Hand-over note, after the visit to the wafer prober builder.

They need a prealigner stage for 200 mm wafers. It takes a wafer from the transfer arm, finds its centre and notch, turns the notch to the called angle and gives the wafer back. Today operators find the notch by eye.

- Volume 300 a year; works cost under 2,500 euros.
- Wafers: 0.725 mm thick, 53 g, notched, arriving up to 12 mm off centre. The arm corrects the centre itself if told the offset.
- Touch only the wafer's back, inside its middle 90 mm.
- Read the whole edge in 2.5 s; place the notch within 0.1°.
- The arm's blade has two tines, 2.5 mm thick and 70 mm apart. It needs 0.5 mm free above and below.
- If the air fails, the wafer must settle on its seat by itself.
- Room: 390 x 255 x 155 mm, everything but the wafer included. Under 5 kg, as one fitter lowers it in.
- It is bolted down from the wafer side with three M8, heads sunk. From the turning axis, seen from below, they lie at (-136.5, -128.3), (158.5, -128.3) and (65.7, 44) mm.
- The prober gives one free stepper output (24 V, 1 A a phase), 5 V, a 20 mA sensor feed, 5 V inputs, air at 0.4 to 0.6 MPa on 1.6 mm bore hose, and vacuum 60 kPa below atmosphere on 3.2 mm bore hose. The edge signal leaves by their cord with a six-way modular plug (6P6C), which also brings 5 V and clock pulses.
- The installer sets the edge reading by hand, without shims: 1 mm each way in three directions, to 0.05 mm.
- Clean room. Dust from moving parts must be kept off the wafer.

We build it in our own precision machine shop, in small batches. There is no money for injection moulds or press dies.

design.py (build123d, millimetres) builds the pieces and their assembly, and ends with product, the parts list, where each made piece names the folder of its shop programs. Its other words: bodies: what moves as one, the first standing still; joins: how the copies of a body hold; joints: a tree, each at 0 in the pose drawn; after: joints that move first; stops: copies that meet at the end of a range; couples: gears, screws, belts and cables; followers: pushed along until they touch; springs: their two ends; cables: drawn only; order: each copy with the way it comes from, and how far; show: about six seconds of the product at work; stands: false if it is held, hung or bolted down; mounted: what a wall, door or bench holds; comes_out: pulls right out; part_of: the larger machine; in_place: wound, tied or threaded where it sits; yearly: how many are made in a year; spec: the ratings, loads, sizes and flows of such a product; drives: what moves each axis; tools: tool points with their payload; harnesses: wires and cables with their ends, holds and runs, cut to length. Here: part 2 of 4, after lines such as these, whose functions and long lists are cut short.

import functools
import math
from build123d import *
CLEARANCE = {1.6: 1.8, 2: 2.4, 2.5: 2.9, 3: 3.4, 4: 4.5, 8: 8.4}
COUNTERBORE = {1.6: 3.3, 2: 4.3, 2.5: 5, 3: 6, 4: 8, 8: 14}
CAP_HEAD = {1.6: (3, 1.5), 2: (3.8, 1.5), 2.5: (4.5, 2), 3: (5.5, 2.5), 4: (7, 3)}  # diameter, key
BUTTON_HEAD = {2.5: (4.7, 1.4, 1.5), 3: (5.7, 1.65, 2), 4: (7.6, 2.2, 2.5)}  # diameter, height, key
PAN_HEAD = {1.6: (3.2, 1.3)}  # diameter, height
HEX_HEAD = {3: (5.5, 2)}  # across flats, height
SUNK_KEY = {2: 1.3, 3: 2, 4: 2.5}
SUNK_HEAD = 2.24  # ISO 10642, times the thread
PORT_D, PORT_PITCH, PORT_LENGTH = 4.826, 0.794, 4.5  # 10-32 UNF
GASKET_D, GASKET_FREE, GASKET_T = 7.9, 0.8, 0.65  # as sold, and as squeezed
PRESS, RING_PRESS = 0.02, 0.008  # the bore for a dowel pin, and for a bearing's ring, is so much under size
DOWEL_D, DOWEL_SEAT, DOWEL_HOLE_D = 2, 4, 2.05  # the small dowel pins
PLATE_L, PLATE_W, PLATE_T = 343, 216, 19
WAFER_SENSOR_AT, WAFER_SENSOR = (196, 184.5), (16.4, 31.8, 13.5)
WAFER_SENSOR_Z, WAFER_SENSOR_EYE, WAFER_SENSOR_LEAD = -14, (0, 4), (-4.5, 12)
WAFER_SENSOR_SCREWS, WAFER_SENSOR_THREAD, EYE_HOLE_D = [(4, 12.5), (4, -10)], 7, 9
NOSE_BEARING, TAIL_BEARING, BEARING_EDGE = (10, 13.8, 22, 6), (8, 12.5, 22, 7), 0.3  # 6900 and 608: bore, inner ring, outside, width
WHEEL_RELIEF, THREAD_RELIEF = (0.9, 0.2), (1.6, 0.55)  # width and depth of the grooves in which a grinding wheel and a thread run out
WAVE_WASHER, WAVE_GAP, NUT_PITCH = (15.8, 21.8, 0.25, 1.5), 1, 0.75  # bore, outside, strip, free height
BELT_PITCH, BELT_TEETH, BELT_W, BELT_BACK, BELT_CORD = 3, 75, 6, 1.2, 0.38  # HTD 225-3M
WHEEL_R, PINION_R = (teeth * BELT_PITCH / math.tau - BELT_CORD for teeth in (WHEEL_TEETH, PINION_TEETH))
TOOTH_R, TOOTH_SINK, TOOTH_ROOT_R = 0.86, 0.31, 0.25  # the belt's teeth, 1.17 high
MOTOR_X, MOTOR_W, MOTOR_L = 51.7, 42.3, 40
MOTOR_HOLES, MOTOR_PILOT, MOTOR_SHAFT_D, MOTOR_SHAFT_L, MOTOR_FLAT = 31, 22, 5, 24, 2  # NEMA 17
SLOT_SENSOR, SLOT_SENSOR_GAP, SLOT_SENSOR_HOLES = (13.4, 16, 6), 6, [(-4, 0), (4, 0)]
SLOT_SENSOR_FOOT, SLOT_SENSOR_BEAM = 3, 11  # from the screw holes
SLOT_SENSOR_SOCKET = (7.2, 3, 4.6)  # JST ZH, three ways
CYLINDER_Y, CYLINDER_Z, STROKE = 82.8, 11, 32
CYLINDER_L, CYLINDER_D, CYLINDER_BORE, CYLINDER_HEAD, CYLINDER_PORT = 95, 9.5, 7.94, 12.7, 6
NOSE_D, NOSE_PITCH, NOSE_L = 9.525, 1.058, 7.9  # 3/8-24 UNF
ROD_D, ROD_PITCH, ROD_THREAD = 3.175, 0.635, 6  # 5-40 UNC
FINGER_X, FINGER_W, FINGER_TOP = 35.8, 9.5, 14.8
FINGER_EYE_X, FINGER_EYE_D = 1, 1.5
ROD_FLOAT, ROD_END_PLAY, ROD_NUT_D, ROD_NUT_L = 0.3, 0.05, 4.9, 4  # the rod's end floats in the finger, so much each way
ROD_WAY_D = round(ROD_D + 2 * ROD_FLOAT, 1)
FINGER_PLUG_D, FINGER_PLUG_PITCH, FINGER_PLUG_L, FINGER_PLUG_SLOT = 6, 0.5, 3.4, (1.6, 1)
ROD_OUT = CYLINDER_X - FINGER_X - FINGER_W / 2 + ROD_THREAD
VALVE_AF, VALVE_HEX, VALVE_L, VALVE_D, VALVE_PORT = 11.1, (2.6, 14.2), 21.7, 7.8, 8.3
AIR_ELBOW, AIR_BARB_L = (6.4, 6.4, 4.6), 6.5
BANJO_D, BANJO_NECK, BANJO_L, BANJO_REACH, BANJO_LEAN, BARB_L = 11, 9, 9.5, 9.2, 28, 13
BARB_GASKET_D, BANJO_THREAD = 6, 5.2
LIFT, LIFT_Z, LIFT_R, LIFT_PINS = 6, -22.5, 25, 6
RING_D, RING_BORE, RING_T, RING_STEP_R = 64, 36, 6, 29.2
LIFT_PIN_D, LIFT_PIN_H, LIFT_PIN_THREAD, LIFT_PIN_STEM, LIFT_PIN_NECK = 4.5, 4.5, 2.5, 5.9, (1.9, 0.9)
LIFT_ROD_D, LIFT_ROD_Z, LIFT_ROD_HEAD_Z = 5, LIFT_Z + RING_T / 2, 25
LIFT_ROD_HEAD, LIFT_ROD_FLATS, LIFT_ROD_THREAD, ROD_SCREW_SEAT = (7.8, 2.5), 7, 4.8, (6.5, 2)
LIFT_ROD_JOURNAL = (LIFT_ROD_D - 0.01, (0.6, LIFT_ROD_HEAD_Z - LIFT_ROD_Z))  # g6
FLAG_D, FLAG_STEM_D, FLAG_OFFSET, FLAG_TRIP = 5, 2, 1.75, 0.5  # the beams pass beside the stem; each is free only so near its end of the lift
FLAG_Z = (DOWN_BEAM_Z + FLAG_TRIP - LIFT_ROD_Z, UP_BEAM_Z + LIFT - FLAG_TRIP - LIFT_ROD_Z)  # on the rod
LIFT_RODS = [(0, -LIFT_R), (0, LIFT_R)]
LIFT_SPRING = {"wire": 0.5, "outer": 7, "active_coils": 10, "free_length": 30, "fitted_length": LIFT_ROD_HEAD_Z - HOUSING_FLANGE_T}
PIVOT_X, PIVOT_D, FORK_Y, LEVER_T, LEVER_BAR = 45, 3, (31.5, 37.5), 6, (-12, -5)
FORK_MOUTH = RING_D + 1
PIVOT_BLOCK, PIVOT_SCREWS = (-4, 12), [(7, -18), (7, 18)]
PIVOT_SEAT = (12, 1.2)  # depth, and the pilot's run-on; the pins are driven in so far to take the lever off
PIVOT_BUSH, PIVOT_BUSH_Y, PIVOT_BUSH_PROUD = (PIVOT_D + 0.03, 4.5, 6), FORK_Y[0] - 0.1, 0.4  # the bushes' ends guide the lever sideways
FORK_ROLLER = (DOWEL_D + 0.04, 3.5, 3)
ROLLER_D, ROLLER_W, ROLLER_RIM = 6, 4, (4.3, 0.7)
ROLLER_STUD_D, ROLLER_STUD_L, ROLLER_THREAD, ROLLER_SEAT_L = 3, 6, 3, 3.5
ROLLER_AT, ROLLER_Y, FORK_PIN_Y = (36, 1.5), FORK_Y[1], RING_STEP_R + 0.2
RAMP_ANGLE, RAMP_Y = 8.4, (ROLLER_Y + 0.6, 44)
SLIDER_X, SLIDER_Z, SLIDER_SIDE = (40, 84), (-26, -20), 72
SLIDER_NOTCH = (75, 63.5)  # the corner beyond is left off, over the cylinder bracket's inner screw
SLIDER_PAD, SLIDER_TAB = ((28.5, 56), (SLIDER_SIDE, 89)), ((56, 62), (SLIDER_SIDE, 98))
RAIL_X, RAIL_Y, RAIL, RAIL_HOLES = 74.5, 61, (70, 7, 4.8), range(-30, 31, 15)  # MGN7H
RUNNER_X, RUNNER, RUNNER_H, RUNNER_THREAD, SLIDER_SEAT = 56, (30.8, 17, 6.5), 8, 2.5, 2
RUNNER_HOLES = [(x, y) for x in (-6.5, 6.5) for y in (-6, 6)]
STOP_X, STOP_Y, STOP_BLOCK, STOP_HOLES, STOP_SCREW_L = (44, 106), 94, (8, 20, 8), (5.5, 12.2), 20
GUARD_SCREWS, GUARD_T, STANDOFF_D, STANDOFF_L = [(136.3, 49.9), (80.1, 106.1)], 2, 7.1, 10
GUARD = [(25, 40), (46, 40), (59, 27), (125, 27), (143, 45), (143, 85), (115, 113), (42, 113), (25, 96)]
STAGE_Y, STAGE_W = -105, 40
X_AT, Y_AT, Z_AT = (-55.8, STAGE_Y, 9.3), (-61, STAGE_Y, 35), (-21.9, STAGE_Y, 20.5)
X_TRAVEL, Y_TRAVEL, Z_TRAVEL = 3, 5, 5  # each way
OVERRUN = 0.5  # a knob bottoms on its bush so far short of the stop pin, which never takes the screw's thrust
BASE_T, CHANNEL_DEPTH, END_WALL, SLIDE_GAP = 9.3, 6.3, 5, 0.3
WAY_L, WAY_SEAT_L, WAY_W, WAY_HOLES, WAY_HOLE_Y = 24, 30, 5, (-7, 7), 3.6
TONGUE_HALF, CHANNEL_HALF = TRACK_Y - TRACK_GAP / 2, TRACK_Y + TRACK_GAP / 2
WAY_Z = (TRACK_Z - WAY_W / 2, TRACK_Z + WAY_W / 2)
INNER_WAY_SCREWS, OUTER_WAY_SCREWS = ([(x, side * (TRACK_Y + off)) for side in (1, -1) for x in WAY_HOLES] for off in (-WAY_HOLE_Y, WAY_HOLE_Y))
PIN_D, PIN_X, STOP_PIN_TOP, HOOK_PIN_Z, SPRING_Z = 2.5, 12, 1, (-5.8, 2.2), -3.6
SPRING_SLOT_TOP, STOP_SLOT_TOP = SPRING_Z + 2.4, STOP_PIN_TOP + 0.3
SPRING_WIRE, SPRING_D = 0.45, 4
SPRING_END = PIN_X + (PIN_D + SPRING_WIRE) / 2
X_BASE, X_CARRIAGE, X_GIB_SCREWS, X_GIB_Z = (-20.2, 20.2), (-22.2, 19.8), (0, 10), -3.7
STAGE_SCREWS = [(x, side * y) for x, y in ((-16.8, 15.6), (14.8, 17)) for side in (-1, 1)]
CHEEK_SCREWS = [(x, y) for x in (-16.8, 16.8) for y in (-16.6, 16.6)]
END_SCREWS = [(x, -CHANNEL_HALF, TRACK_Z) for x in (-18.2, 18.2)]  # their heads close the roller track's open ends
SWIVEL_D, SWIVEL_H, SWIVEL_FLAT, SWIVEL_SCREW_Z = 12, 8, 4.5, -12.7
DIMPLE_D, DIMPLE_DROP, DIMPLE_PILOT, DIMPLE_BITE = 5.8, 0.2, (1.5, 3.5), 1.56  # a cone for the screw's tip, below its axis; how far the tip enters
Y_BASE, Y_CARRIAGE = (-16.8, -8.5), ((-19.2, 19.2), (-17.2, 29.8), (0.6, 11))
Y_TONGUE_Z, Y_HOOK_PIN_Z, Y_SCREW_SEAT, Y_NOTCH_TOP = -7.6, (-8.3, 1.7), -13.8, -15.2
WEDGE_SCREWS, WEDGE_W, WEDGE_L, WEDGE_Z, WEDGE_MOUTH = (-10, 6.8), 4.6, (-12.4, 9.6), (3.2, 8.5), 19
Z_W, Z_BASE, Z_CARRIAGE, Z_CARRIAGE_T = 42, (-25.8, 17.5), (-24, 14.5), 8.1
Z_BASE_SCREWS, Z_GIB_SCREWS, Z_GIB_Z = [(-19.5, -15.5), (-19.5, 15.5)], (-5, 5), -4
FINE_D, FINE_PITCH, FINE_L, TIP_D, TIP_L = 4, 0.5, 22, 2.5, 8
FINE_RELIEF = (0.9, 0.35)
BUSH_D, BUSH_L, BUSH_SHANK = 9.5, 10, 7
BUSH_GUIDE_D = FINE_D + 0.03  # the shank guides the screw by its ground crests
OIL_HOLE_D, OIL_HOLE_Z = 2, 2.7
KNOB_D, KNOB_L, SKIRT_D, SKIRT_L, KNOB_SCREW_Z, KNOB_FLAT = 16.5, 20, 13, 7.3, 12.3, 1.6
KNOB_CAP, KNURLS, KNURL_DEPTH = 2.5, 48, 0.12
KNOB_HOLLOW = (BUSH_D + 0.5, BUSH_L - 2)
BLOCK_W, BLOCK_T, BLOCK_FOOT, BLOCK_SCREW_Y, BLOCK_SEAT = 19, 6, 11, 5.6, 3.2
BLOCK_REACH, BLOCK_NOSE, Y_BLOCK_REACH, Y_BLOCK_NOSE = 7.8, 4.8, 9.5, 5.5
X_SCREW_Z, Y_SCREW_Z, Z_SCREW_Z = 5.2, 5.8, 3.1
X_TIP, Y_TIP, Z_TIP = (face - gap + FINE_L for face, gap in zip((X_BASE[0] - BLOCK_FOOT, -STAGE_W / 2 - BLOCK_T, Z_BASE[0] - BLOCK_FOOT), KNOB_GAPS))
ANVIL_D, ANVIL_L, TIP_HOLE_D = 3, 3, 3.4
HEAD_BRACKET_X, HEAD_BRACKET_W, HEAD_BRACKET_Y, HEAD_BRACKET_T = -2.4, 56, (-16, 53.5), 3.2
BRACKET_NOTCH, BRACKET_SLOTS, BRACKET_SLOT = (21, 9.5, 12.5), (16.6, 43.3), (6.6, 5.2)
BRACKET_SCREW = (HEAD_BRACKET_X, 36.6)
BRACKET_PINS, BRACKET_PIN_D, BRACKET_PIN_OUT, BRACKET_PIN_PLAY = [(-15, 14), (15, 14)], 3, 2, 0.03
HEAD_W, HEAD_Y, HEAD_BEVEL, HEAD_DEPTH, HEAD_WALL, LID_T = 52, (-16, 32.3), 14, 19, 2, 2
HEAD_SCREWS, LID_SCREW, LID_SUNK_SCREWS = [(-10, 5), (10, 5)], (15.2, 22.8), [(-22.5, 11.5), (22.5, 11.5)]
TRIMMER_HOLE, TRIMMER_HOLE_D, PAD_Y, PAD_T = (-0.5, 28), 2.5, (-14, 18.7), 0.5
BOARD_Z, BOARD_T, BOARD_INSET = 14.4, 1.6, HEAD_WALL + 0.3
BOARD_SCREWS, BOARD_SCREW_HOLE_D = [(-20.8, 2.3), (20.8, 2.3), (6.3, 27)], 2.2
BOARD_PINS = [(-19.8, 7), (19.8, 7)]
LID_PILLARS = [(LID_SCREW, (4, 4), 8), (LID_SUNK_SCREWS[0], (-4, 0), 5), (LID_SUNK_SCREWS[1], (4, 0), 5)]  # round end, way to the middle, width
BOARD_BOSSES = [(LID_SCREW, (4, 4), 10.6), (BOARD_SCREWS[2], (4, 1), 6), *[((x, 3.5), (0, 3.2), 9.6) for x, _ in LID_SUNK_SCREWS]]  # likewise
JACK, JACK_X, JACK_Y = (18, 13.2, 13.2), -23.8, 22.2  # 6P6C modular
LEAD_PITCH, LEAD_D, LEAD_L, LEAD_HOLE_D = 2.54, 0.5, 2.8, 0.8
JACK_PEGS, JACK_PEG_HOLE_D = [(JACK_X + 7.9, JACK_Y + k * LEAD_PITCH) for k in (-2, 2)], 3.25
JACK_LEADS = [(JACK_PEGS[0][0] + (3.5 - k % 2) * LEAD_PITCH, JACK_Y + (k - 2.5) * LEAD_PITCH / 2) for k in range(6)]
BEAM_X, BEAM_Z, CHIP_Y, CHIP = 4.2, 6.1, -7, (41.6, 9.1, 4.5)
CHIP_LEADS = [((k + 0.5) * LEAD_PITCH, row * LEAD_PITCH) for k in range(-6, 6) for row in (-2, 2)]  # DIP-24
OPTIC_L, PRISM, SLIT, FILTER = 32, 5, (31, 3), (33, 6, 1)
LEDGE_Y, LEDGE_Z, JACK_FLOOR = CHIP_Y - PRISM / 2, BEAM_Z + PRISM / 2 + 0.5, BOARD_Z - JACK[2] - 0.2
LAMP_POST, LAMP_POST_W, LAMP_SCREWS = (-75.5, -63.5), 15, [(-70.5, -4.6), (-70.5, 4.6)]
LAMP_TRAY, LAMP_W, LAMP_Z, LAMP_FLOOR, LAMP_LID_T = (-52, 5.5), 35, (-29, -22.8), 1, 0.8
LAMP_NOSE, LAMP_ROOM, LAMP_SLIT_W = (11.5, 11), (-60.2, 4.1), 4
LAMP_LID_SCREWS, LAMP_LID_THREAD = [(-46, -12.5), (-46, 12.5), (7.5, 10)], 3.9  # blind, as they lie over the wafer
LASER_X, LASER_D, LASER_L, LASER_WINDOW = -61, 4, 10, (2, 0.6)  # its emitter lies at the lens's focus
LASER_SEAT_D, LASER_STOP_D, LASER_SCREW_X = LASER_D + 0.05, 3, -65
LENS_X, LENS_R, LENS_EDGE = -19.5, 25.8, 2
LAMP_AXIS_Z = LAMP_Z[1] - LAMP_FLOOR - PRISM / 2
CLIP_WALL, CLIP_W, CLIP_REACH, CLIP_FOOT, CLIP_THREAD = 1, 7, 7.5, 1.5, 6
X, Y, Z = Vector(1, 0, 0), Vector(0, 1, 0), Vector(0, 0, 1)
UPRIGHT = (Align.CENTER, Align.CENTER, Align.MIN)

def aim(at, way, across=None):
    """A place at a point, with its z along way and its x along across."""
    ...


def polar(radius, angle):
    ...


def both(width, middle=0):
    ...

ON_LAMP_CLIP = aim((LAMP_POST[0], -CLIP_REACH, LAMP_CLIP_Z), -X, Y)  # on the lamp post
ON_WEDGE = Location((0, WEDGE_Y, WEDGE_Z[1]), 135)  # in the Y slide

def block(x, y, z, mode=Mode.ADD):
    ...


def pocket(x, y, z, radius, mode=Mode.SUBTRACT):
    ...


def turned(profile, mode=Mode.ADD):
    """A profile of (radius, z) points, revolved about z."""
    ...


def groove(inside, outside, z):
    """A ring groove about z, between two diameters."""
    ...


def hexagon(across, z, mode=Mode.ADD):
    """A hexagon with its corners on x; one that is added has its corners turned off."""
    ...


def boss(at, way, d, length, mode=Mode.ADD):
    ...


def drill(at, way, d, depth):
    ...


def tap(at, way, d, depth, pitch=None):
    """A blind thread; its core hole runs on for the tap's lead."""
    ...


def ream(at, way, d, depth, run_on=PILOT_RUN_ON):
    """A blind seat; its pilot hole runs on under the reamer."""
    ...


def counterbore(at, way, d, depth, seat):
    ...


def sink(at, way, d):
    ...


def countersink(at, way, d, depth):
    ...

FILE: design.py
def make_finger():
    half, axis = FINGER_W / 2, CYLINDER_Z - SLIDER_Z[1]
    with BuildPart() as finger:
        Box(FINGER_W, FINGER_W, FINGER_TOP - SLIDER_Z[1], align=UPRIGHT)
        drill((FINGER_EYE_X, -half, axis), Y, FINGER_EYE_D, half)
        tap((0, 0, 0), Z, 4, 9)

        # Floating coupling: the rod's nut lies loose in a chamber, between the front wall and a plug
        drill((-half, 0, axis), X, ROD_WAY_D, FINGER_W)
        drill((-half, 0, axis), X, ROD_NUT_D + 2 * ROD_FLOAT, FINGER_W - ROD_THREAD + ROD_NUT_L)
        drill((-half, 0, axis), X, FINGER_PLUG_D, FINGER_PLUG_L + 2 * FINGER_PLUG_PITCH)
    return finger.part


def make_rod_nut():
    return make_ring(ROD_D, ROD_NUT_D, ROD_NUT_L)  # 5-40 UNC


def make_finger_plug():
    """Screwed up to the rod's end, backed off a tenth of a turn and locked"""
    r, (width, depth) = FINGER_PLUG_D / 2, FINGER_PLUG_SLOT
    with BuildPart() as plug:
        turned([(0, 0), (r - 0.4, 0), (r, 0.4), (r, FINGER_PLUG_L), (0, FINGER_PLUG_L)])
        block(both(FINGER_PLUG_D + 1), both(width), (FINGER_PLUG_L - depth, FINGER_PLUG_L), Mode.SUBTRACT)
    return plug.part


# Lift


def ramp_z(x):
    """Height of the ramp at x, with the roller resting on it."""
    slope = math.radians(RAMP_ANGLE)
    return LIFT_Z + ROLLER_AT[1] - ROLLER_D / 2 / math.cos(slope) + (PIVOT_X + ROLLER_AT[0] - x) * math.tan(slope)


def make_ramp_slider():
    """Its origin is the middle of the face that lies on the rail's runner."""
    (x0, x1), (low, top) = SLIDER_X, SLIDER_Z
    with BuildPart(mode=Mode.PRIVATE) as body:
        with BuildSketch(Plane.XY.offset(low)):
            for x, y in ((SLIDER_X, (RAMP_Y[1], SLIDER_SIDE)), SLIDER_PAD, SLIDER_TAB):
                with Locations((x[0], y[0])):
                    Rectangle(x[1] - x[0], y[1] - y[0], align=Align.MIN)
            with Locations(SLIDER_NOTCH):
                Rectangle(x1 - SLIDER_NOTCH[0], SLIDER_SIDE - SLIDER_NOTCH[1], align=Align.MIN, mode=Mode.SUBTRACT)
            offset(amount=2.2, kind=Kind.INTERSECTION)
            offset(amount=-2.2)
        extrude(amount=top - low)
        with BuildSketch(Plane.XZ.offset(-RAMP_Y[1])):
            Polygon((x0, low), (x1, low), (x1, ramp_z(x1)), (x0, ramp_z(x0)), align=None)
        extrude(amount=RAMP_Y[1] - RAMP_Y[0])
        countersink((FINGER_X, CYLINDER_Y, low), Z, 4, top - low)
        for x, y in RUNNER_HOLES:
            counterbore((RUNNER_X + x, RAIL_Y + y, low), Z, 2, top - low, SLIDER_SEAT)
    with BuildPart() as slider, Locations((-RUNNER_X, -RAIL_Y, -top)):
        add(body.part)
    return slider.part


def make_lift_lever():
    """Its origin is the middle of its pivot."""
    inner, outer = FORK_Y
    with BuildPart() as lever:
        with BuildSketch(Plane.XZ):
            SlotCenterPoint((-PIVOT_X / 2, 0), (0, 0), LEVER_T)
            SlotCenterPoint((ROLLER_AT[0] / 2, ROLLER_AT[1] / 2), ROLLER_AT, LEVER_T)
        extrude(amount=outer, both=True)
        pocket((-2 * PIVOT_X, LEVER_BAR[0]), both(FORK_MOUTH), both(2 * LEVER_T), 12)
        pocket((LEVER_BAR[1], PIVOT_X), (-inner, inner), both(2 * LEVER_T), 2)
        block((0, PIVOT_X), (-outer, 0), both(2 * LEVER_T), Mode.SUBTRACT)
        boss((0, -outer, 0), Y, LEVER_T, outer - inner)  # the short arm ends round about the pivot, to swing clear of the plate
        pocket((ROLLER_AT[0] - 6.5, PIVOT_X), (0, ROLLER_Y - ROLLER_SEAT_L), both(2 * LEVER_T), 2)  # room for the roller's nut
        drill((ROLLER_AT[0], 0, ROLLER_AT[1]), Y, ROLLER_STUD_D, ROLLER_Y)
        drill((-PIVOT_X, -outer, 0), Y, DOWEL_D - PRESS, 2 * outer)
        drill((0, -outer, 0), Y, PIVOT_D - PRESS, 2 * outer)
    return lever.part


def make_pivot_block():
    half, reach = -PLATE_T - LIFT_Z, PIVOT_BUSH_Y - PIVOT_BUSH_PROUD
    with BuildPart() as pivot:
        block(PIVOT_BLOCK, (-reach, reach), (-half, half))
        chamfer(pivot.edges().filter_by(Axis.Z), 1)
        for side in (-1, 1):
            ream((0, side * reach, 0), -side * Y, PIVOT_BUSH[1] - PRESS, *PIVOT_SEAT)
        for at in PIVOT_SCREWS:
            counterbore((*at, -half), Z, 3, 2 * half, half)
    return pivot.part


def make_lift_ring():
    """A countersunk screw centres it on one rod. The other rod finds its place in its bushing before its screw is tightened in a wide hole."""
    r, half, ledge = RING_D / 2, RING_T / 2, -FORK_ROLLER[1] / 2
    with BuildPart() as ring:
        turned([(RING_BORE / 2, -half), (r, -half), (r, ledge), (RING_STEP_R, ledge), (RING_STEP_R, half), (RING_BORE / 2, half)])
        with PolarLocations(LIFT_R, LIFT_PINS):
            Hole(LIFT_PIN_THREAD / 2)
        with Locations(LIFT_RODS):
            Hole(CLEARANCE[3] / 2)
        sink((*LIFT_RODS[0], -half), Z, SUNK_HEAD * 3)
        drill((*LIFT_RODS[1], -half), Z, *ROD_SCREW_SEAT)
    return ring.part


def make_lift_pin():
    """Screwed into the ring by hand, up to its shoulder at z = 0."""
    r = LIFT_PIN_D / 2
    with BuildPart() as pin:
        turned([*shank(LIFT_PIN_THREAD, LIFT_PIN_STEM), (r, 0), (r, LIFT_PIN_H - 1), (r - 1, LIFT_PIN_H), (0, LIFT_PIN_H)])
        groove(LIFT_PIN_NECK[0], LIFT_PIN_D, (-LIFT_PIN_NECK[1], 0))
    return pin.part


def make_lift_rod():
    """Its foot lies at z = 0; its far end is the flag of the two lift sensors."""
    (d, (start, head)), (collar, high), (low, top), stem, flag = LIFT_ROD_JOURNAL, LIFT_ROD_HEAD, FLAG_Z, FLAG_STEM_D / 2, FLAG_D / 2
    with BuildPart() as rod:
        turned([(0, 0), (d / 2 - 0.2, 0), (d / 2, start), (d / 2, head), (collar / 2, head), (collar / 2, head + high),
                (stem, head + high), (stem, low), (flag, low), (flag, top), (0, top)])
        tap((0, 0, 0), Z, 3, LIFT_ROD_THREAD)
        groove(LIFT_ROD_D - 2 * WHEEL_RELIEF[1], collar, (head - WHEEL_RELIEF[0], head))
        block(both(collar), both(LIFT_ROD_FLATS), (0, top), Mode.INTERSECT)  # spanner flats
    return rod.part


def make_lift_spring():
    return make_ring(LIFT_SPRING["outer"] - 2 * LIFT_SPRING["wire"], LIFT_SPRING["outer"], LIFT_SPRING["fitted_length"])


def make_stop_block():
    """Its origin lies on the stop screw's axis."""
    length, width, height = STOP_BLOCK
    with BuildPart() as stop:
        block(both(length), (-3.8, width - 3.8), both(height))
        drill((-length / 2, 0, 0), X, 3, length)
        for y in STOP_HOLES:
            counterbore((0, y, -height / 2), Z, 3, height, 3.5)
    return stop.part


def make_lift_guard():
    with BuildPart() as guard:
        with BuildSketch() as plan:
            Polygon(*GUARD, align=None)
            fillet(plan.vertices(), 5)
            with Locations(GUARD_SCREWS):
                Circle(STANDOFF_D / 2, mode=Mode.SUBTRACT)  # for M4 self-clinching standoffs
        extrude(amount=GUARD_T)
    return guard.part


# Three-axis stage


def cut_way_seats():
    """Seats for both outer ways, with the holes for their screws."""
    pocket(both(WAY_L + 3.2), both(2 * (CHANNEL_HALF + WAY_W)), (WAY_Z[0], 0), 1.6)
    for at in OUTER_WAY_SCREWS:
        drill((*at, 0), -Z, CLEARANCE[2], BASE_T)


def channel_base(span, width, screw_z):
    """The fixed half of the X or Z slide: a channel, closed at the screw block's end."""
    block(span, both(width), (-BASE_T, 0))
    pocket((span[0] + END_WALL, span[1] + END_WALL), both(2 * CHANNEL_HALF), (-CHANNEL_DEPTH, 0), 1.6)
    cut_way_seats()
    for at in OUTER_WAY_SCREWS:
        drill((*at, -BASE_T), Z, COUNTERBORE[2], 2.2)
    drill((-PIN_X, 0, 0), -Z, PIN_D - PRESS, BASE_T)
    for side in (-1, 1):
        drill((span[0], side * BLOCK_SCREW_Y, screw_z - BLOCK_REACH), X, 2.5, END_WALL)


def add_tongue(span, z, travel, hook_pin=HOOK_PIN_Z):
    """A carriage's tongue, with seats for the inner ways, the spring's slot and the stop pin's slot."""
    block(span, both(2 * TONGUE_HALF), z)
    for y in ((TONGUE_HALF - WAY_W, STAGE_W), (-STAGE_W, WAY_W - TONGUE_HALF)):
        pocket(both(WAY_SEAT_L), y, (z[0], WAY_Z[1]), 1.6)
    for at in INNER_WAY_SCREWS:
        tap((*at, WAY_Z[1]), Z, 1.6, 3.4)
    pocket((-STAGE_W, PIN_X + 4), both(5), (z[0], SPRING_SLOT_TOP), 1.6)
    pocket(both(2 * travel + OVERRUN + PIN_D, -PIN_X - OVERRUN / 2), both(3.4), (z[0], STOP_SLOT_TOP), 1.6)
    ream((PIN_X, 0, SPRING_SLOT_TOP), Z, PIN_D - PRESS, hook_pin[1] - SPRING_SLOT_TOP)


def cut_anvil_seat(end, tip, z):
    """The anvil's seat in a carriage's end, behind a wider hole for the screw's tip."""
    ream((end, 0, z), X, ANVIL_D - PRESS, tip + ANVIL_L - end)
    drill((end, 0, z), X, TIP_HOLE_D, tip - end)


def make_x_base():
    with BuildPart() as base:
        channel_base(X_BASE, STAGE_W, X_SCREW_Z)
        for x in X_GIB_SCREWS:
            drill((x, -STAGE_W / 2, X_GIB_Z), Y, 3, WAY_W)
        for at in STAGE_SCREWS:
            drill((*at, 0), -Z, 3, BASE_T)
    return base.part


def make_x_carriage():
    top, swivel = Y_AT[2] + Y_BASE[0] - X_AT[2], Y_AT[0] - X_AT[0]
    with BuildPart() as carriage:
        block(X_CARRIAGE, both(STAGE_W), (SLIDE_GAP, top))
        add_tongue((-WAY_L / 2, X_CARRIAGE[1]), (HOOK_PIN_Z[0], SLIDE_GAP), X_TRAVEL)
        boss((swivel, 0, top), Z, SWIVEL_D - 0.04, SWIVEL_H)  # spigot for the Y slide
        block(X_CARRIAGE, (-SWIVEL_D, -SWIVEL_FLAT), (top, top + SWIVEL_H), Mode.SUBTRACT)
        dimple = (swivel, -SWIVEL_FLAT, top + SWIVEL_SCREW_Z - Y_BASE[0] - DIMPLE_DROP)  # the screw hooks in, and draws the Y base onto the carriage
        drill(dimple, Y, *DIMPLE_PILOT)
        sink(dimple, Y, DIMPLE_D)
        cut_anvil_seat(X_CARRIAGE[0], X_TIP, X_SCREW_Z)
    return carriage.part


def make_y_base():
    low, top = Y_BASE
    with BuildPart() as base:
        block(both(STAGE_W), both(STAGE_W), Y_BASE)
        drill((0, 0, low), Z, SWIVEL_D, top - low)
        drill((STAGE_W / 2, 0, SWIVEL_SCREW_Z), -X, 3, STAGE_W / 2)
        counterbore((STAGE_W / 2, 0, SWIVEL_SCREW_Z), -X, 3, 7, 4.5)
        drill((-PIN_X, 0, low), Z, PIN_D - PRESS, top - low)
        for d, places in ((2, OUTER_WAY_SCREWS), (2.5, CHEEK_SCREWS)):
            for at in places:
                counterbore((*at, low), Z, d, top - low, Y_SCREW_SEAT - low)
        pocket(both(16), (-STAGE_W, 4.5 - STAGE_W / 2), (low, Y_NOTCH_TOP), 1.6)  # room for the X screw block
    return base.part


def cheek(side):
    block(both(STAGE_W), sorted((side * CHANNEL_HALF, side * STAGE_W / 2)), (Y_BASE[1], 0))
    cut_way_seats()
    for at in CHEEK_SCREWS:
        tap((*at, Y_BASE[1]), Z, 2.5, 5.5)


def make_y_cheek():
    with BuildPart() as plain:
        cheek(1)
    return plain.part


def make_y_screw_cheek():
    with BuildPart() as tapped:
        cheek(-1)
        drill((0, -STAGE_W / 2, X_GIB_Z), Y, 3, WAY_W)
        for side in (-1, 1):
            drill((side * BLOCK_SCREW_Y, -STAGE_W / 2, Y_SCREW_Z - Y_BLOCK_REACH), Y, 2.5, WAY_W)
        for at in END_SCREWS:
            tap(at, -Y, 1.6, 2.5)
    return tapped.part


def make_y_carriage():
    span, (back, front), (low, top) = Y_CARRIAGE
    with BuildPart() as carriage:
        block(*Y_CARRIAGE)
        add_tongue(span, (Y_TONGUE_Z, low), Y_TRAVEL, Y_HOOK_PIN_Z)
        with Locations(aim((0, back, 0), -Y, X)):  # mouth for the wedge
            pocket((-10.6, 12.6), (WEDGE_Z[0] - 0.2, WEDGE_Z[1]), (-WEDGE_MOUTH, 0), 2.1)
        with Locations(ON_WEDGE):
            for x in WEDGE_SCREWS:
                countersink((x, 0, top - WEDGE_Z[1]), -Z, 2, top - WEDGE_Z[1])
        for x, y in Z_BASE_SCREWS:
            tap((y, front, Z_AT[2] - x - Y_AT[2]), -Y, 3, 7.5)
    return carriage.part


def make_wedge():
    """A hardened bar at 45 degrees that turns the Y screw's push across the stage"""
    height = WEDGE_Z[1] - WEDGE_Z[0]
    with BuildPart() as wedge:
        pocket(WEDGE_L, both(WEDGE_W), (-height, 0), 1.5, Mode.ADD)
        for x in WEDGE_SCREWS:
            drill((x, 0, 0), -Z, 2, height)
    return wedge.part


def make_z_base():
    with BuildPart() as base:
        channel_base(Z_BASE, Z_W, Z_SCREW_Z)
        for x in Z_GIB_SCREWS:
            drill((x, -Z_W / 2, Z_GIB_Z), Y, 2.5, WAY_W)
        for at in Z_BASE_SCREWS:
            counterbore((*at, 0), -Z, 3, BASE_T, 3.5)
    return base.part


def make_z_carriage():
    with BuildPart() as carriage:
        block(Z_CARRIAGE, both(Z_W), (SLIDE_GAP, Z_CARRIAGE_T))
        add_tongue((-WAY_L / 2, Z_CARRIAGE[1]), (HOOK_PIN_Z[0], SLIDE_GAP), Z_TRAVEL)
        cut_anvil_seat(Z_CARRIAGE[0], Z_TIP, Z_SCREW_Z)
        for at in Z_BASE_SCREWS:  # the base's screws go in through these
            drill((*at, 0), Z, COUNTERBORE[3], Z_CARRIAGE_T)
        for d, places in ((4, [BRACKET_SCREW]), (BRACKET_PIN_D - PRESS, BRACKET_PINS)):
            for y, height in places:
                drill((Z_AT[2] - height, y, 0), Z, d, Z_CARRIAGE_T)
    return carriage.part


def screw_block(reach, nose, foot):
    back, shoulder, half = -reach - 4.6, nose - 7.3, BLOCK_W / 2
    with BuildPart() as body:
        with BuildSketch():
            Polygon((back, -half), (shoulder, -half), (nose, 5 - half), (nose, half - 5), (shoulder, half), (back, half), align=None)
        extrude(amount=-BLOCK_T)
        block((back, 2.5 - reach), (-half, half), (-foot, 0))
        drill((0, 0, 0), -Z, BUSH_SHANK, BLOCK_T)
        for side in (-1, 1):
            counterbore((-reach, side * BLOCK_SCREW_Y, 0), -Z, 2.5, foot, BLOCK_SEAT)
    return body.part


def make_screw_block():
    return screw_block(BLOCK_REACH, BLOCK_NOSE, BLOCK_FOOT)


def make_y_screw_block():
    return screw_block(Y_BLOCK_REACH, Y_BLOCK_NOSE, BLOCK_T)


def make_screw_bush():
    r, shank, thread, guide = BUSH_D / 2, BUSH_SHANK / 2 - 0.02, FINE_D / 2, BUSH_GUIDE_D / 2
    with BuildPart() as bush:
        turned([(guide, -BLOCK_T), (shank, -BLOCK_T), (shank, 0), (r, 0), (r, BUSH_L - 0.4), (r - 0.4, BUSH_L),
                (thread, BUSH_L), (thread, 0), (guide, 0)])
        drill((0, 0, OIL_HOLE_Z), X, OIL_HOLE_D, r)
    return bush.part


def make_fine_screw():
    """M4 x 0.5 with a hardened ball end; z = 0 lies at the rim of the knob's skirt."""
    r, seat, tip, neck, end, top = FINE_D / 2, FINE_D / 2 - 0.01, TIP_D / 2, TIP_L - FINE_L, KNOB_HOLLOW[1], KNOB_L - KNOB_CAP
    with BuildPart() as screw:
        with BuildSketch(Plane.XZ):
            with BuildLine():
                Polyline((tip, tip - FINE_L), (tip, neck), (r, neck + r - tip), (r, end), (seat, end), (seat, top - 0.4), (seat - 0.4, top), (0, top), (0, -FINE_L))
                RadiusArc((0, -FINE_L), (tip, tip - FINE_L), -tip)
            make_face()
        revolve(axis=Axis.Z)
        groove(FINE_D - 2 * FINE_RELIEF[1], 2 * FINE_D, (end - FINE_RELIEF[0], end))
        block((KNOB_FLAT, FINE_D), both(FINE_D), (KNOB_SCREW_Z - 2, KNOB_SCREW_Z + 2), Mode.SUBTRACT)
    return screw.part


def make_knob():
    r, skirt, bore, depth = KNOB_D / 2, SKIRT_D / 2, KNOB_HOLLOW[0] / 2, KNOB_HOLLOW[1]
    with BuildPart() as knob:
        with BuildSketch():  # straight knurl
            Polygon(*[polar(r - KNURL_DEPTH * (k % 2), 180 * k / KNURLS) for k in range(2 * KNURLS)], align=None)
        extrude(amount=KNOB_L)
        turned([(bore, 0), (skirt - 0.5, 0), (skirt, 0.5), (skirt, SKIRT_L), (r - 0.8, SKIRT_L), (r + 0.2, SKIRT_L + 1), (r + 0.2, KNOB_L - 1), (r - 0.8, KNOB_L),
                (0, KNOB_L), (0, depth), (bore, depth)], Mode.INTERSECT)
        ream((0, 0, depth), Z, FINE_D, KNOB_L - KNOB_CAP - depth)
        drill((0, 0, KNOB_SCREW_Z), X, 3, KNOB_D)
    return knob.part


def make_slide_spring():
    """One hook goes round the base's stop pin, the other round the carriage's hook pin"""
    r, length = (SPRING_D - SPRING_WIRE) / 2, 2 * SPRING_END
    with BuildPart() as spring:
        with Locations((0, 0, 2 * r)):
            add(make_ring(SPRING_D - 2 * SPRING_WIRE - 0.04, SPRING_D + 0.04, length - 4 * r))
        for middle, way in ((r, 1), (length - r, -1)):
            root = middle + way * (r + SPRING_WIRE)
            with BuildLine(Plane.XZ) as hook:
                Line((r, root), (r, middle))
                CenterArc((0, middle), r, 0, -240 * way)
            with BuildSketch(Plane.XY.offset(root)), Locations((r, 0)):
                Circle(SPRING_WIRE / 2)
            sweep(path=hook.wire())
    return spring.part


# Edge sensor head


def make_head_bracket():
    (low, top), (mouth, floor, depth) = HEAD_BRACKET_Y, BRACKET_NOTCH
    with BuildPart() as bracket:
        with BuildSketch(), Locations((HEAD_BRACKET_X, 0)):
            with Locations((0, low)):
                Rectangle(HEAD_BRACKET_W, top - low, align=(Align.CENTER, Align.MIN))
            Polygon((-mouth / 2, top), (-floor / 2, top - depth), (floor / 2, top - depth), (mouth / 2, top), align=None, mode=Mode.SUBTRACT)
            with Locations([(side * BRACKET_SLOTS[0], BRACKET_SLOTS[1]) for side in (-1, 1)]):
                SlotOverall(*BRACKET_SLOT, rotation=90, mode=Mode.SUBTRACT)
        extrude(amount=-HEAD_BRACKET_T)
        drill((*BRACKET_SCREW, 0), -Z, CLEARANCE[4], HEAD_BRACKET_T)
        for at in BRACKET_PINS:
            drill((*at, 0), -Z, BRACKET_PIN_D + BRACKET_PIN_PLAY, HEAD_BRACKET_T)
        for at in HEAD_SCREWS:
            drill((*at, 0), -Z, 2.5, HEAD_BRACKET_T)
    return bracket.part


def head_outline(inset=0, radius=0):
    half, (low, top) = HEAD_W / 2, HEAD_Y
    with BuildSketch(mode=Mode.PRIVATE) as outline:
        Polygon((-half, low), (half, low), (half, top - HEAD_BEVEL), (half - HEAD_BEVEL, top), (-half, top), align=None)
        if inset:
            offset(amount=-inset, kind=Kind.INTERSECTION)
            fillet(outline.vertices(), radius)
    return outline.sketch


def board_room(play):
    """The board's level in the head, so far off the walls and off the pillars on which the lid's screws clamp"""
    with BuildSketch(mode=Mode.PRIVATE) as room:
        add(head_outline(HEAD_WALL, 2.2))
        for (x, y), (dx, dy), width in LID_PILLARS:
            SlotCenterPoint((x + dx, y + dy), (x, y), width, mode=Mode.SUBTRACT)
        offset(amount=-2.1)
        offset(amount=2.1 - play)
    return room.sketch


def make_head_body():
    with BuildPart() as body:
        extrude(head_outline(), HEAD_DEPTH)

        # Room for the board, its bosses and the prism's ledge
        with BuildSketch(Plane.XY.offset(BOARD_Z)):
            add(board_room(0))
        extrude(amount=HEAD_DEPTH, mode=Mode.SUBTRACT)
        for floor, bottom in ((LEDGE_Z, HEAD_Y[0]), (HEAD_WALL, LEDGE_Y)):
            with BuildSketch(Plane.XY.offset(floor)):
                add(head_outline(HEAD_WALL, 2.2))
                with Locations((0, bottom)):
                    Rectangle(HEAD_W, HEAD_W, align=(Align.CENTER, Align.MAX), mode=Mode.SUBTRACT)
                for (x, y), (dx, dy), width in BOARD_BOSSES + LID_PILLARS:
                    SlotCenterPoint((x + dx, y + dy), (x, y), width, mode=Mode.SUBTRACT)
                offset(amount=-2.1)
                offset(amount=2.1)
            extrude(amount=HEAD_DEPTH, mode=Mode.SUBTRACT)
        tap((*LID_SCREW, HEAD_DEPTH), -Z, 4, 7.5)
        pocket((BEAM_X, BEAM_X + CHIP[0] / 2 + 0.2), both(CHIP[1] + 4.2, CHIP_Y), (LEDGE_Z, HEAD_DEPTH), 2.1)  # the line sensor's end reaches into the wall
        for places, z in ((LID_SUNK_SCREWS, HEAD_DEPTH), (BOARD_SCREWS, BOARD_Z)):
            for at in places:
                tap((*at, z), -Z, 2, 5.2)
        for at in BOARD_PINS:
            ream((*at, BOARD_Z), -Z, DOWEL_D - PRESS, DOWEL_SEAT)
        for at in HEAD_SCREWS:
            drill((*at, 0), Z, CLEARANCE[2.5], HEAD_WALL)

        jack_y, jack_z = (JACK_Y - JACK[1] / 2 - 0.2, JACK_Y + JACK[1] / 2 + 0.2), (JACK_FLOOR, BOARD_Z + 0.2)
        with Locations(aim((0, 0, 0), X, Y)):
            pocket(jack_y, jack_z, (-HEAD_W / 2, JACK_X + 2), 0.8)
        pocket((HEAD_WALL - HEAD_W / 2, JACK_X + JACK[0] + 2), jack_y, (jack_z[0], BOARD_Z), 2.2)
        with Locations(aim((BEAM_X, HEAD_Y[0], BEAM_Z), Y, X)):  # the light's way in
            pocket(both(SLIT[0]), both(SLIT[1]), (0, LEDGE_Y - HEAD_Y[0]), 1.3)
            pocket(both(FILTER[0] + 2.4), both(FILTER[1] + 0.2), (0, FILTER[2]), 1.3)
    return body.part

def make_head_lid():
    with BuildPart() as lid:
        extrude(head_outline(), LID_T)
        drill((*LID_SCREW, 0), Z, CLEARANCE[4], LID_T)
        drill((*TRIMMER_HOLE, 0), Z, TRIMMER_HOLE_D, LID_T)
        for at in LID_SUNK_SCREWS:
            countersink((*at, LID_T), -Z, 2, LID_T)
    return lid.part


def make_head_pad():
    with BuildPart() as pad:
        pocket(both(HEAD_W), PAD_Y, (0, PAD_T), 2, Mode.ADD)
    return pad.part


def make_sensor_board():
    with BuildPart() as board:
        extrude(board_room(BOARD_INSET - HEAD_WALL), BOARD_T)
        with BuildSketch():
            for places, d in ((BOARD_SCREWS, BOARD_SCREW_HOLE_D), (BOARD_PINS, DOWEL_HOLE_D), (JACK_PEGS, JACK_PEG_HOLE_D)):
                with Locations(places):
                    Circle(d / 2)
            with Locations(*JACK_LEADS, *[(BEAM_X + x, CHIP_Y + y) for x, y in CHIP_LEADS]):
                Circle(LEAD_HOLE_D / 2)
        extrude(amount=BOARD_T, mode=Mode.SUBTRACT)
    return board.part


# Lamp


def lamp_outline(start):
    post, tray = LAMP_POST_W / 2, LAMP_W / 2
    side = [(start, post), (LAMP_POST[1] + 4, post), (LAMP_TRAY[0], tray), (LAMP_TRAY[1], tray)]
    with BuildSketch(mode=Mode.PRIVATE) as outline:
        Polygon(*[(x, -y) for x, y in side], LAMP_NOSE, *reversed(side), align=None)
        fillet(outline.vertices(), 2.5)
    return outline.sketch


def make_lamp_post():
    """Holds the arm beyond the wafer, whose edge passes between arm and head."""
    with BuildPart() as post:
        pocket(LAMP_POST, both(LAMP_POST_W), (LAMP_Z[1], 0), 2.5, Mode.ADD)
        for at in LAMP_SCREWS:
            drill((*at, 0), -Z, CLEARANCE[3], -LAMP_Z[1])
        with Locations(ON_LAMP_CLIP):
            tap((CLIP_REACH, 0, 0), -Z, 3, CLIP_THREAD)
    return post.part


def make_lamp_arm():
    low, top = LAMP_Z
    side = [(LAMP_ROOM[0], 3.5), (LENS_X - 2, OPTIC_L / 2 + 0.1), (LAMP_ROOM[1], OPTIC_L / 2 + 0.1)]
    with BuildPart() as arm:
        with BuildSketch(Plane.XY.offset(low)):
            add(lamp_outline(LAMP_POST[0]))
        extrude(amount=top - low)
        with BuildSketch(Plane.XY.offset(low)) as room:
            Polygon(*[(x, -y) for x, y in side], *reversed(side), align=None)
            fillet(room.vertices(), 1.6)
        extrude(amount=top - low - LAMP_FLOOR, mode=Mode.SUBTRACT)
        pocket(both(LAMP_SLIT_W), both(SLIT[0]), LAMP_Z, 1.3)
        for d, end in ((LASER_STOP_D, LAMP_ROOM[0]), (LASER_SEAT_D, LASER_X)):
            drill((LAMP_POST[0], 0, LAMP_AXIS_Z), X, d, end - LAMP_POST[0])
        drill((LASER_SCREW_X, 0, LAMP_AXIS_Z), -Y, 2.5, LAMP_POST_W / 2)
        for at in LAMP_SCREWS:
            drill((*at, low), Z, CLEARANCE[3], top - low)
        for at in LAMP_LID_SCREWS:
            tap((*at, low), Z, 2, LAMP_LID_THREAD)
    return arm.part


def make_lamp_lid():
    with BuildPart() as lid:
        extrude(lamp_outline(LAMP_POST[1] - 2), LAMP_LID_T)
        for at in LAMP_LID_SCREWS:
            drill((*at, 0), Z, CLEARANCE[2], LAMP_LID_T)
    return lid.part


# Standard parts


def shank(d, length, top=0):
    return [(0, -length), (0.38 * d, -length), (d / 2, 0.12 * d - length), (d / 2, top)]


@functools.cache
def make_cap_screw(d, length):
    head, key = CAP_HEAD[d]
    with BuildPart() as screw:
        turned([*shank(d, length), (head / 2, 0), (head / 2, 0.9 * d), (head / 2 - 0.1 * d, d), (0, d)])
        hexagon(key, (0.45 * d, d), Mode.SUBTRACT)
    return screw.part


@functools.cache
def make_hex_screw(d, length):
    across, height = HEX_HEAD[d]
    with BuildPart() as screw:
        turned([*shank(d, length), (0, 0)])
        hexagon(across, (0, height))
    return screw.part


@functools.cache
def make_button_screw(d, length):
    head, height, key = BUTTON_HEAD[d]
    with BuildPart() as screw:
        with BuildSketch(Plane.XZ):
            with BuildLine():
                Polyline((0.62 * key, height), (0, height), *shank(d, length), (head / 2, 0), (head / 2, 0.15 * height))
                RadiusArc((head / 2, 0.15 * height), (0.62 * key, height), -0.6 * head)
            make_face()
        revolve(axis=Axis.Z)
        hexagon(key, (0.4 * height, height), Mode.SUBTRACT)
    return screw.part


@functools.cache
def make_pan_screw(d, length):
    head, height = PAN_HEAD[d]
    with BuildPart() as screw:
        turned([*shank(d, length), (head / 2, 0), (head / 2, height), (0, height)])
        fillet(screw.edges().filter_by(GeomType.CIRCLE).sort_by(Axis.Z)[-1], height / 2)
        for x, y in ((d, d / 4), (d / 4, d)):  # cross recess
            block(both(x), both(y), (0.4 * height, height), Mode.SUBTRACT)
    return screw.part


@functools.cache
def make_sunk_screw(d, length):
    head = SUNK_HEAD * d
    with BuildPart() as screw:
        turned([*shank(d, length, (d - head) / 2), (head / 2, 0), (0, 0)])
        hexagon(SUNK_KEY[d], (-0.44 * d, 0), Mode.SUBTRACT)
    return screw.part


@functools.cache
def make_set_screw(d, length):
    with BuildPart() as screw:
        turned([*shank(d, length), (0, 0)])
        hexagon(d / 2, (-0.39 * length, 0), Mode.SUBTRACT)
    return screw.part


@functools.cache
def make_nut(d, across, height):
    with BuildPart() as nut:
        hexagon(across, (0, height))
        drill((0, 0, 0), Z, d, height)
    return nut.part


@functools.cache
def make_dowel(d, length):
    r, edge = d / 2, d / 10
    with BuildPart() as dowel:
        turned([(0, 0), (r - edge, 0), (r, edge), (r, length - edge), (r - edge, length), (0, length)])
    return dowel.part


@functools.cache
def make_ring(bore, outside, height):
    """Washers, gaskets, bushings, standoffs and bearing rings."""
    with BuildPart() as ring:
        Cylinder(outside / 2, height, align=UPRIGHT)
        drill((0, 0, 0), Z, bore, height)
    return ring.part


def make_inner_ring(bore, shoulder, outside, width):
    with BuildPart() as ring:
        add(make_ring(bore, shoulder, width))
        chamfer(ring.edges().filter_by(GeomType.CIRCLE).group_by(SortBy.RADIUS)[0], BEARING_EDGE)
    return ring.part


def make_outer_ring(bore, shoulder, outside, width):
    with BuildPart() as ring:
        add(make_ring(shoulder + 0.4, outside, width))
        chamfer(ring.edges().filter_by(GeomType.CIRCLE).group_by(SortBy.RADIUS)[-1], BEARING_EDGE)
    return ring.part


def make_wave_washer():
    bore, outside, strip, height = WAVE_WASHER
    crests = [((outside + 1) * k / 4, (height - strip) * (k % 2)) for k in range(-2, 3)]
    with BuildPart() as washer:
        with BuildSketch(Plane.XZ):
            with BuildLine():
                low = Spline(crests, tangents=[(1, 0)] * len(crests))
                high = Spline([(x, z + strip) for x, z in crests], tangents=[(1, 0)] * len(crests))
                for end in (0, 1):
                    Line(low @ end, high @ end)
            make_face()
        extrude(amount=outside, both=True)
        add(make_ring(bore, outside, 3 * height).moved(Location((0, 0, -height))), mode=Mode.INTERSECT)
    return washer.part


@functools.cache
def make_o_ring(bore, cord):
    with BuildPart() as ring:
        Torus((bore + cord) / 2, cord / 2)
    return ring.part


# Bought units


def make_motor_case():
    with BuildPart() as case:
        for z, corner in (((-8, 0), 4), ((9 - MOTOR_L, -8), 6), ((-MOTOR_L, 9 - MOTOR_L), 4)):  # end caps and stator
            with BuildSketch(Plane.XY.offset(z[0])) as plan:
                Rectangle(MOTOR_W, MOTOR_W)
                chamfer(plan.vertices(), corner)
            extrude(amount=z[1] - z[0])
        boss((0, 0, 0), Z, MOTOR_PILOT, 2)
        drill((0, 0, 2), -Z, MOTOR_SHAFT_D + 0.1, MOTOR_L)
        with GridLocations(MOTOR_HOLES, MOTOR_HOLES, 2, 2):
            drill((0, 0, 0), -Z, 3, 4.5)
    return case.part


def make_motor_shaft():
    with BuildPart() as shaft:
        boss((0, 0, MOTOR_SHAFT_L), -Z, MOTOR_SHAFT_D, MOTOR_SHAFT_L + MOTOR_L - 2.1)
        block((MOTOR_FLAT, MOTOR_SHAFT_D), both(MOTOR_SHAFT_D), (8, MOTOR_SHAFT_L), Mode.SUBTRACT)
    return shaft.part


def belt_tooth(run):
    """The middle of the tooth that lies so far along the cord from the back of the spindle pulley."""
    big, small = WHEEL_R + BELT_CORD, PINION_R + BELT_CORD
    leave = math.acos((big - small) / MOTOR_X)
    wrap, span = big * (math.pi - leave), MOTOR_X * math.sin(leave)
    if run < wrap:
        return Vector(polar(WHEEL_R - TOOTH_SINK, 180 - math.degrees(run / big)))
    if run < wrap + span:
        return Vector(polar(WHEEL_R - TOOTH_SINK, math.degrees(leave))) + Vector(polar(run - wrap, math.degrees(leave) - 90))
    return MOTOR_X * X + Vector(polar(PINION_R - TOOTH_SINK, math.degrees(leave - (run - wrap - span) / small)))


def make_belt():
    leave = math.degrees(math.acos((WHEEL_R - PINION_R) / MOTOR_X))
    teeth = [belt_tooth(k * BELT_PITCH) for k in range(BELT_TEETH // 2 + 1)]
    with BuildPart() as belt:
        with BuildSketch() as plan:
            for grow, mode in ((BELT_BACK, Mode.ADD), (0, Mode.SUBTRACT)):
                (x0, y0), (x1, y1) = polar(WHEEL_R + grow, leave), polar(PINION_R + grow, leave)
                with BuildLine():
                    ThreePointArc((x0, y0), (-WHEEL_R - grow, 0), (x0, -y0))
                    Line((x0, -y0), (MOTOR_X + x1, -y1))
                    ThreePointArc((MOTOR_X + x1, -y1), (MOTOR_X + PINION_R + grow, 0), (MOTOR_X + x1, y1))
                    Line((MOTOR_X + x1, y1), (x0, y0))
                make_face(mode=mode)
            with Locations(*teeth, *[(tooth.X, -tooth.Y) for tooth in teeth[1:]]):
                Circle(TOOTH_R)
            inside = plan.face().inner_wires()[0].order_edges()
            fillet([plan.vertices().sort_by_distance(edge @ 0)[0] for k, edge in enumerate(inside) if (edge % 0).get_angle(inside[k - 1] % 1) > 30], TOOTH_ROOT_R)
        extrude(amount=BELT_W)
    return belt.part


def make_slot_sensor():
    """Its origin lies between its screw holes; its slot opens toward y, its socket the other way."""
    (width, length, height), (wide, deep, high) = SLOT_SENSOR, SLOT_SENSOR_SOCKET
    tip = length - SLOT_SENSOR_FOOT
    with BuildPart() as sensor:
        block(both(width), (-SLOT_SENSOR_FOOT, tip), (0, height))
        block(both(SLOT_SENSOR_GAP), (tip - 6.5, tip), (0, height), Mode.SUBTRACT)
        for wall, mode in ((0, Mode.ADD), (0.5, Mode.SUBTRACT)):
            block(both(wide - 2 * wall), (-SLOT_SENSOR_FOOT - deep, -SLOT_SENSOR_FOOT), both(high - 2 * wall, height / 2), mode)
        for at in SLOT_SENSOR_HOLES:
            drill((*at, 0), Z, 3.2, height)
    return sensor.part


def make_wafer_sensor():
    width, length, height = WAFER_SENSOR
    with BuildPart() as sensor:
        pocket(both(width), both(length), (0, height), 2, Mode.ADD)
        fillet(sensor.edges().group_by(Axis.Z)[-1], 0.8)
        pocket(both(width - 3), both(length - 3), (height - 5, height), 1)
        boss((*WAFER_SENSOR_EYE, 0), -Z, 8, 3)
        for at in WAFER_SENSOR_SCREWS:
            drill((*at, 0), Z, 2.5, WAFER_SENSOR_THREAD)
    return sensor.part


def make_cylinder_body():
    """Its shoulder lies at z = 0, its nose below."""
    r, end = CYLINDER_D / 2, CYLINDER_L
    with BuildPart() as body:
        turned([(0, -NOSE_L), (NOSE_D / 2, -NOSE_L), (NOSE_D / 2, 0), (5.5, 0), (5.5, 1.5), (6.4, 1.5), (7.8, 2.6), (7.8, 9.4), (6.4, 10.5), (5, 10.5), (5, 12),
                (r - 0.4, 12.2), (r, 12.8), (r, end - 6), (r - 0.4, end - 5.4), (r, end - 4.8), (r, end - 0.8), (r - 0.8, end), (0, end)])
        block(both(CYLINDER_HEAD), both(CYLINDER_HEAD), (-NOSE_L, end), Mode.INTERSECT)
        drill((0, 0, -NOSE_L), Z, ROD_D + 0.06, end / 2)
        drill((0, 0, 4), Z, 4.2, 10)
        drill((0, 0, 13), Z, CYLINDER_BORE, end - 20)
        drill((0, 0, end), -Z, 4.5, 1.5)
        drill((0, 0, end), -Z, 1.5, 8)  # vent of the spring side
        drill((CYLINDER_HEAD / 2, 0, CYLINDER_PORT), -X, PORT_D, 4)
        drill((0, 0, CYLINDER_PORT), X, 2, CYLINDER_HEAD)
    return body.part


def make_cylinder_rod():
    r, piston = ROD_D / 2, CYLINDER_BORE / 2 - 0.03
    with BuildPart() as rod:
        turned([(0, -ROD_OUT), (r, -ROD_OUT), (r, 16), (piston, 16), (piston, 23), (0, 23)])
    return rod.part


def port_stud(bore, depth):
    """A fitting's 10-32 UNF stud below z = 0, with its bore."""
    boss((0, 0, 0), -Z, PORT_D, PORT_LENGTH)
    drill((0, 0, -PORT_LENGTH), Z, bore, PORT_LENGTH + depth)


def make_flow_valve():
    """Its slotted needle, which sets the lift's speed, is one with the body"""
    r = VALVE_D / 2
    with BuildPart() as valve:
        turned([(0, 0), (r + 0.2, 0), (r + 0.2, VALVE_HEX[1]), (r, VALVE_HEX[1]), (r, 17), (r - 0.3, 17.3), (r, 17.6), (r, VALVE_L - 0.4), (r - 0.4, VALVE_L),
                (1.1, VALVE_L), (1.1, VALVE_L + 1.5), (0, VALVE_L + 1.5)])
        hexagon(VALVE_AF, VALVE_HEX)
        block(both(3), both(0.5), (VALVE_L + 0.5, VALVE_L + 2), Mode.SUBTRACT)
        port_stud(2, VALVE_PORT + 1.5)
        drill((0, -VALVE_AF / 2, VALVE_PORT), Y, PORT_D, 4.2)
        drill((0, 0, VALVE_PORT), -Y, 1.6, VALVE_AF)
    return valve.part


def make_air_elbow():
    side, middle = AIR_ELBOW[1] / 2, AIR_ELBOW[2] / 2
    with BuildPart() as elbow:
        Box(*AIR_ELBOW, align=UPRIGHT)
        chamfer(elbow.edges().filter_by(Axis.Z), 0.8)
        with Locations(aim((0, side, middle), Y)):  # barb for hose of 1.6 bore
            turned([(0, 0), (1.8, 0), (1.1, 1.2), (1.1, 4), (1.5, 4), (1.1, AIR_BARB_L), (0, AIR_BARB_L)])
        port_stud(1.6, middle + 1)
        drill((0, 0, middle), Y, 1.3, side + AIR_BARB_L)
    return elbow.part


def make_banjo():
    neck = BANJO_NECK / 2
    with BuildPart() as banjo:
        Cylinder(BANJO_D / 2, BANJO_L, align=UPRIGHT)
        chamfer(banjo.edges().filter_by(GeomType.CIRCLE), 0.6)
        with Locations(aim((0, 0, BANJO_L / 2), X)):
            turned([(0, 0), (neck, 0), (neck, BANJO_REACH - 0.5), (neck - 0.5, BANJO_REACH), (0, BANJO_REACH)])
        drill((0, 0, 0), Z, PORT_D + 0.1, BANJO_L)
        drill((0, 0, 2), Z, 7, BANJO_L - 4)
        for d, depth in ((PORT_D, BANJO_THREAD), (BARB_GASKET_D + 0.3, GASKET_T)):
            drill((BANJO_REACH, 0, BANJO_L / 2), -X, d, depth)
        drill((0, 0, BANJO_L / 2), X, 2.5, BANJO_REACH)
    return banjo.part


def make_banjo_stud():
    length = BANJO_L + 2 * GASKET_T + 5
    with BuildPart() as stud:
        hexagon(8, (0, 3))
        boss((0, 0, 0), -Z, PORT_D, length)
        block(both(10), both(0.9), (1.8, 3), Mode.SUBTRACT)
        drill((0, 0, -length), Z, 2.8, length - 3)
        drill((-PORT_D, 0, -GASKET_T - BANJO_L / 2), X, 2.4, 2 * PORT_D)
    return stud.part


def make_vacuum_barb():
    with BuildPart() as barb:  # for hose of 3.2 bore
        hexagon(6.35, (0, 3))
        turned([(0, 3), (2, 3), (2, 6), (2.4, 6), (2, 9.4), (2.4, 9.4), (1.9, BARB_L), (0, BARB_L)])
        port_stud(2.4, BARB_L)
    return barb.part


def make_roller_stud():
    rim, lip = ROLLER_RIM[0] / 2, ROLLER_RIM[1]
    top = ROLLER_W + 2 * lip
    with BuildPart() as stud:
        turned([*shank(ROLLER_STUD_D, ROLLER_STUD_L), (rim, 0), (rim, lip - 0.03), (1.5, lip - 0.03), (1.5, top - lip + 0.03), (rim, top - lip + 0.03), (rim, top), (0, top)])
        hexagon(1.3, (top - 1.5, top), Mode.SUBTRACT)
    return stud.part


def make_rail():
    with BuildPart() as rail:
        Box(*RAIL, align=UPRIGHT)
        for x in RAIL_HOLES:
            counterbore((x, 0, RAIL[2]), -Z, 2, RAIL[2], 2.3)
        for y in both(RAIL[1]):
            drill((-RAIL[0] / 2, y, 3.3), X, 1.4, RAIL[0])
    return rail.part
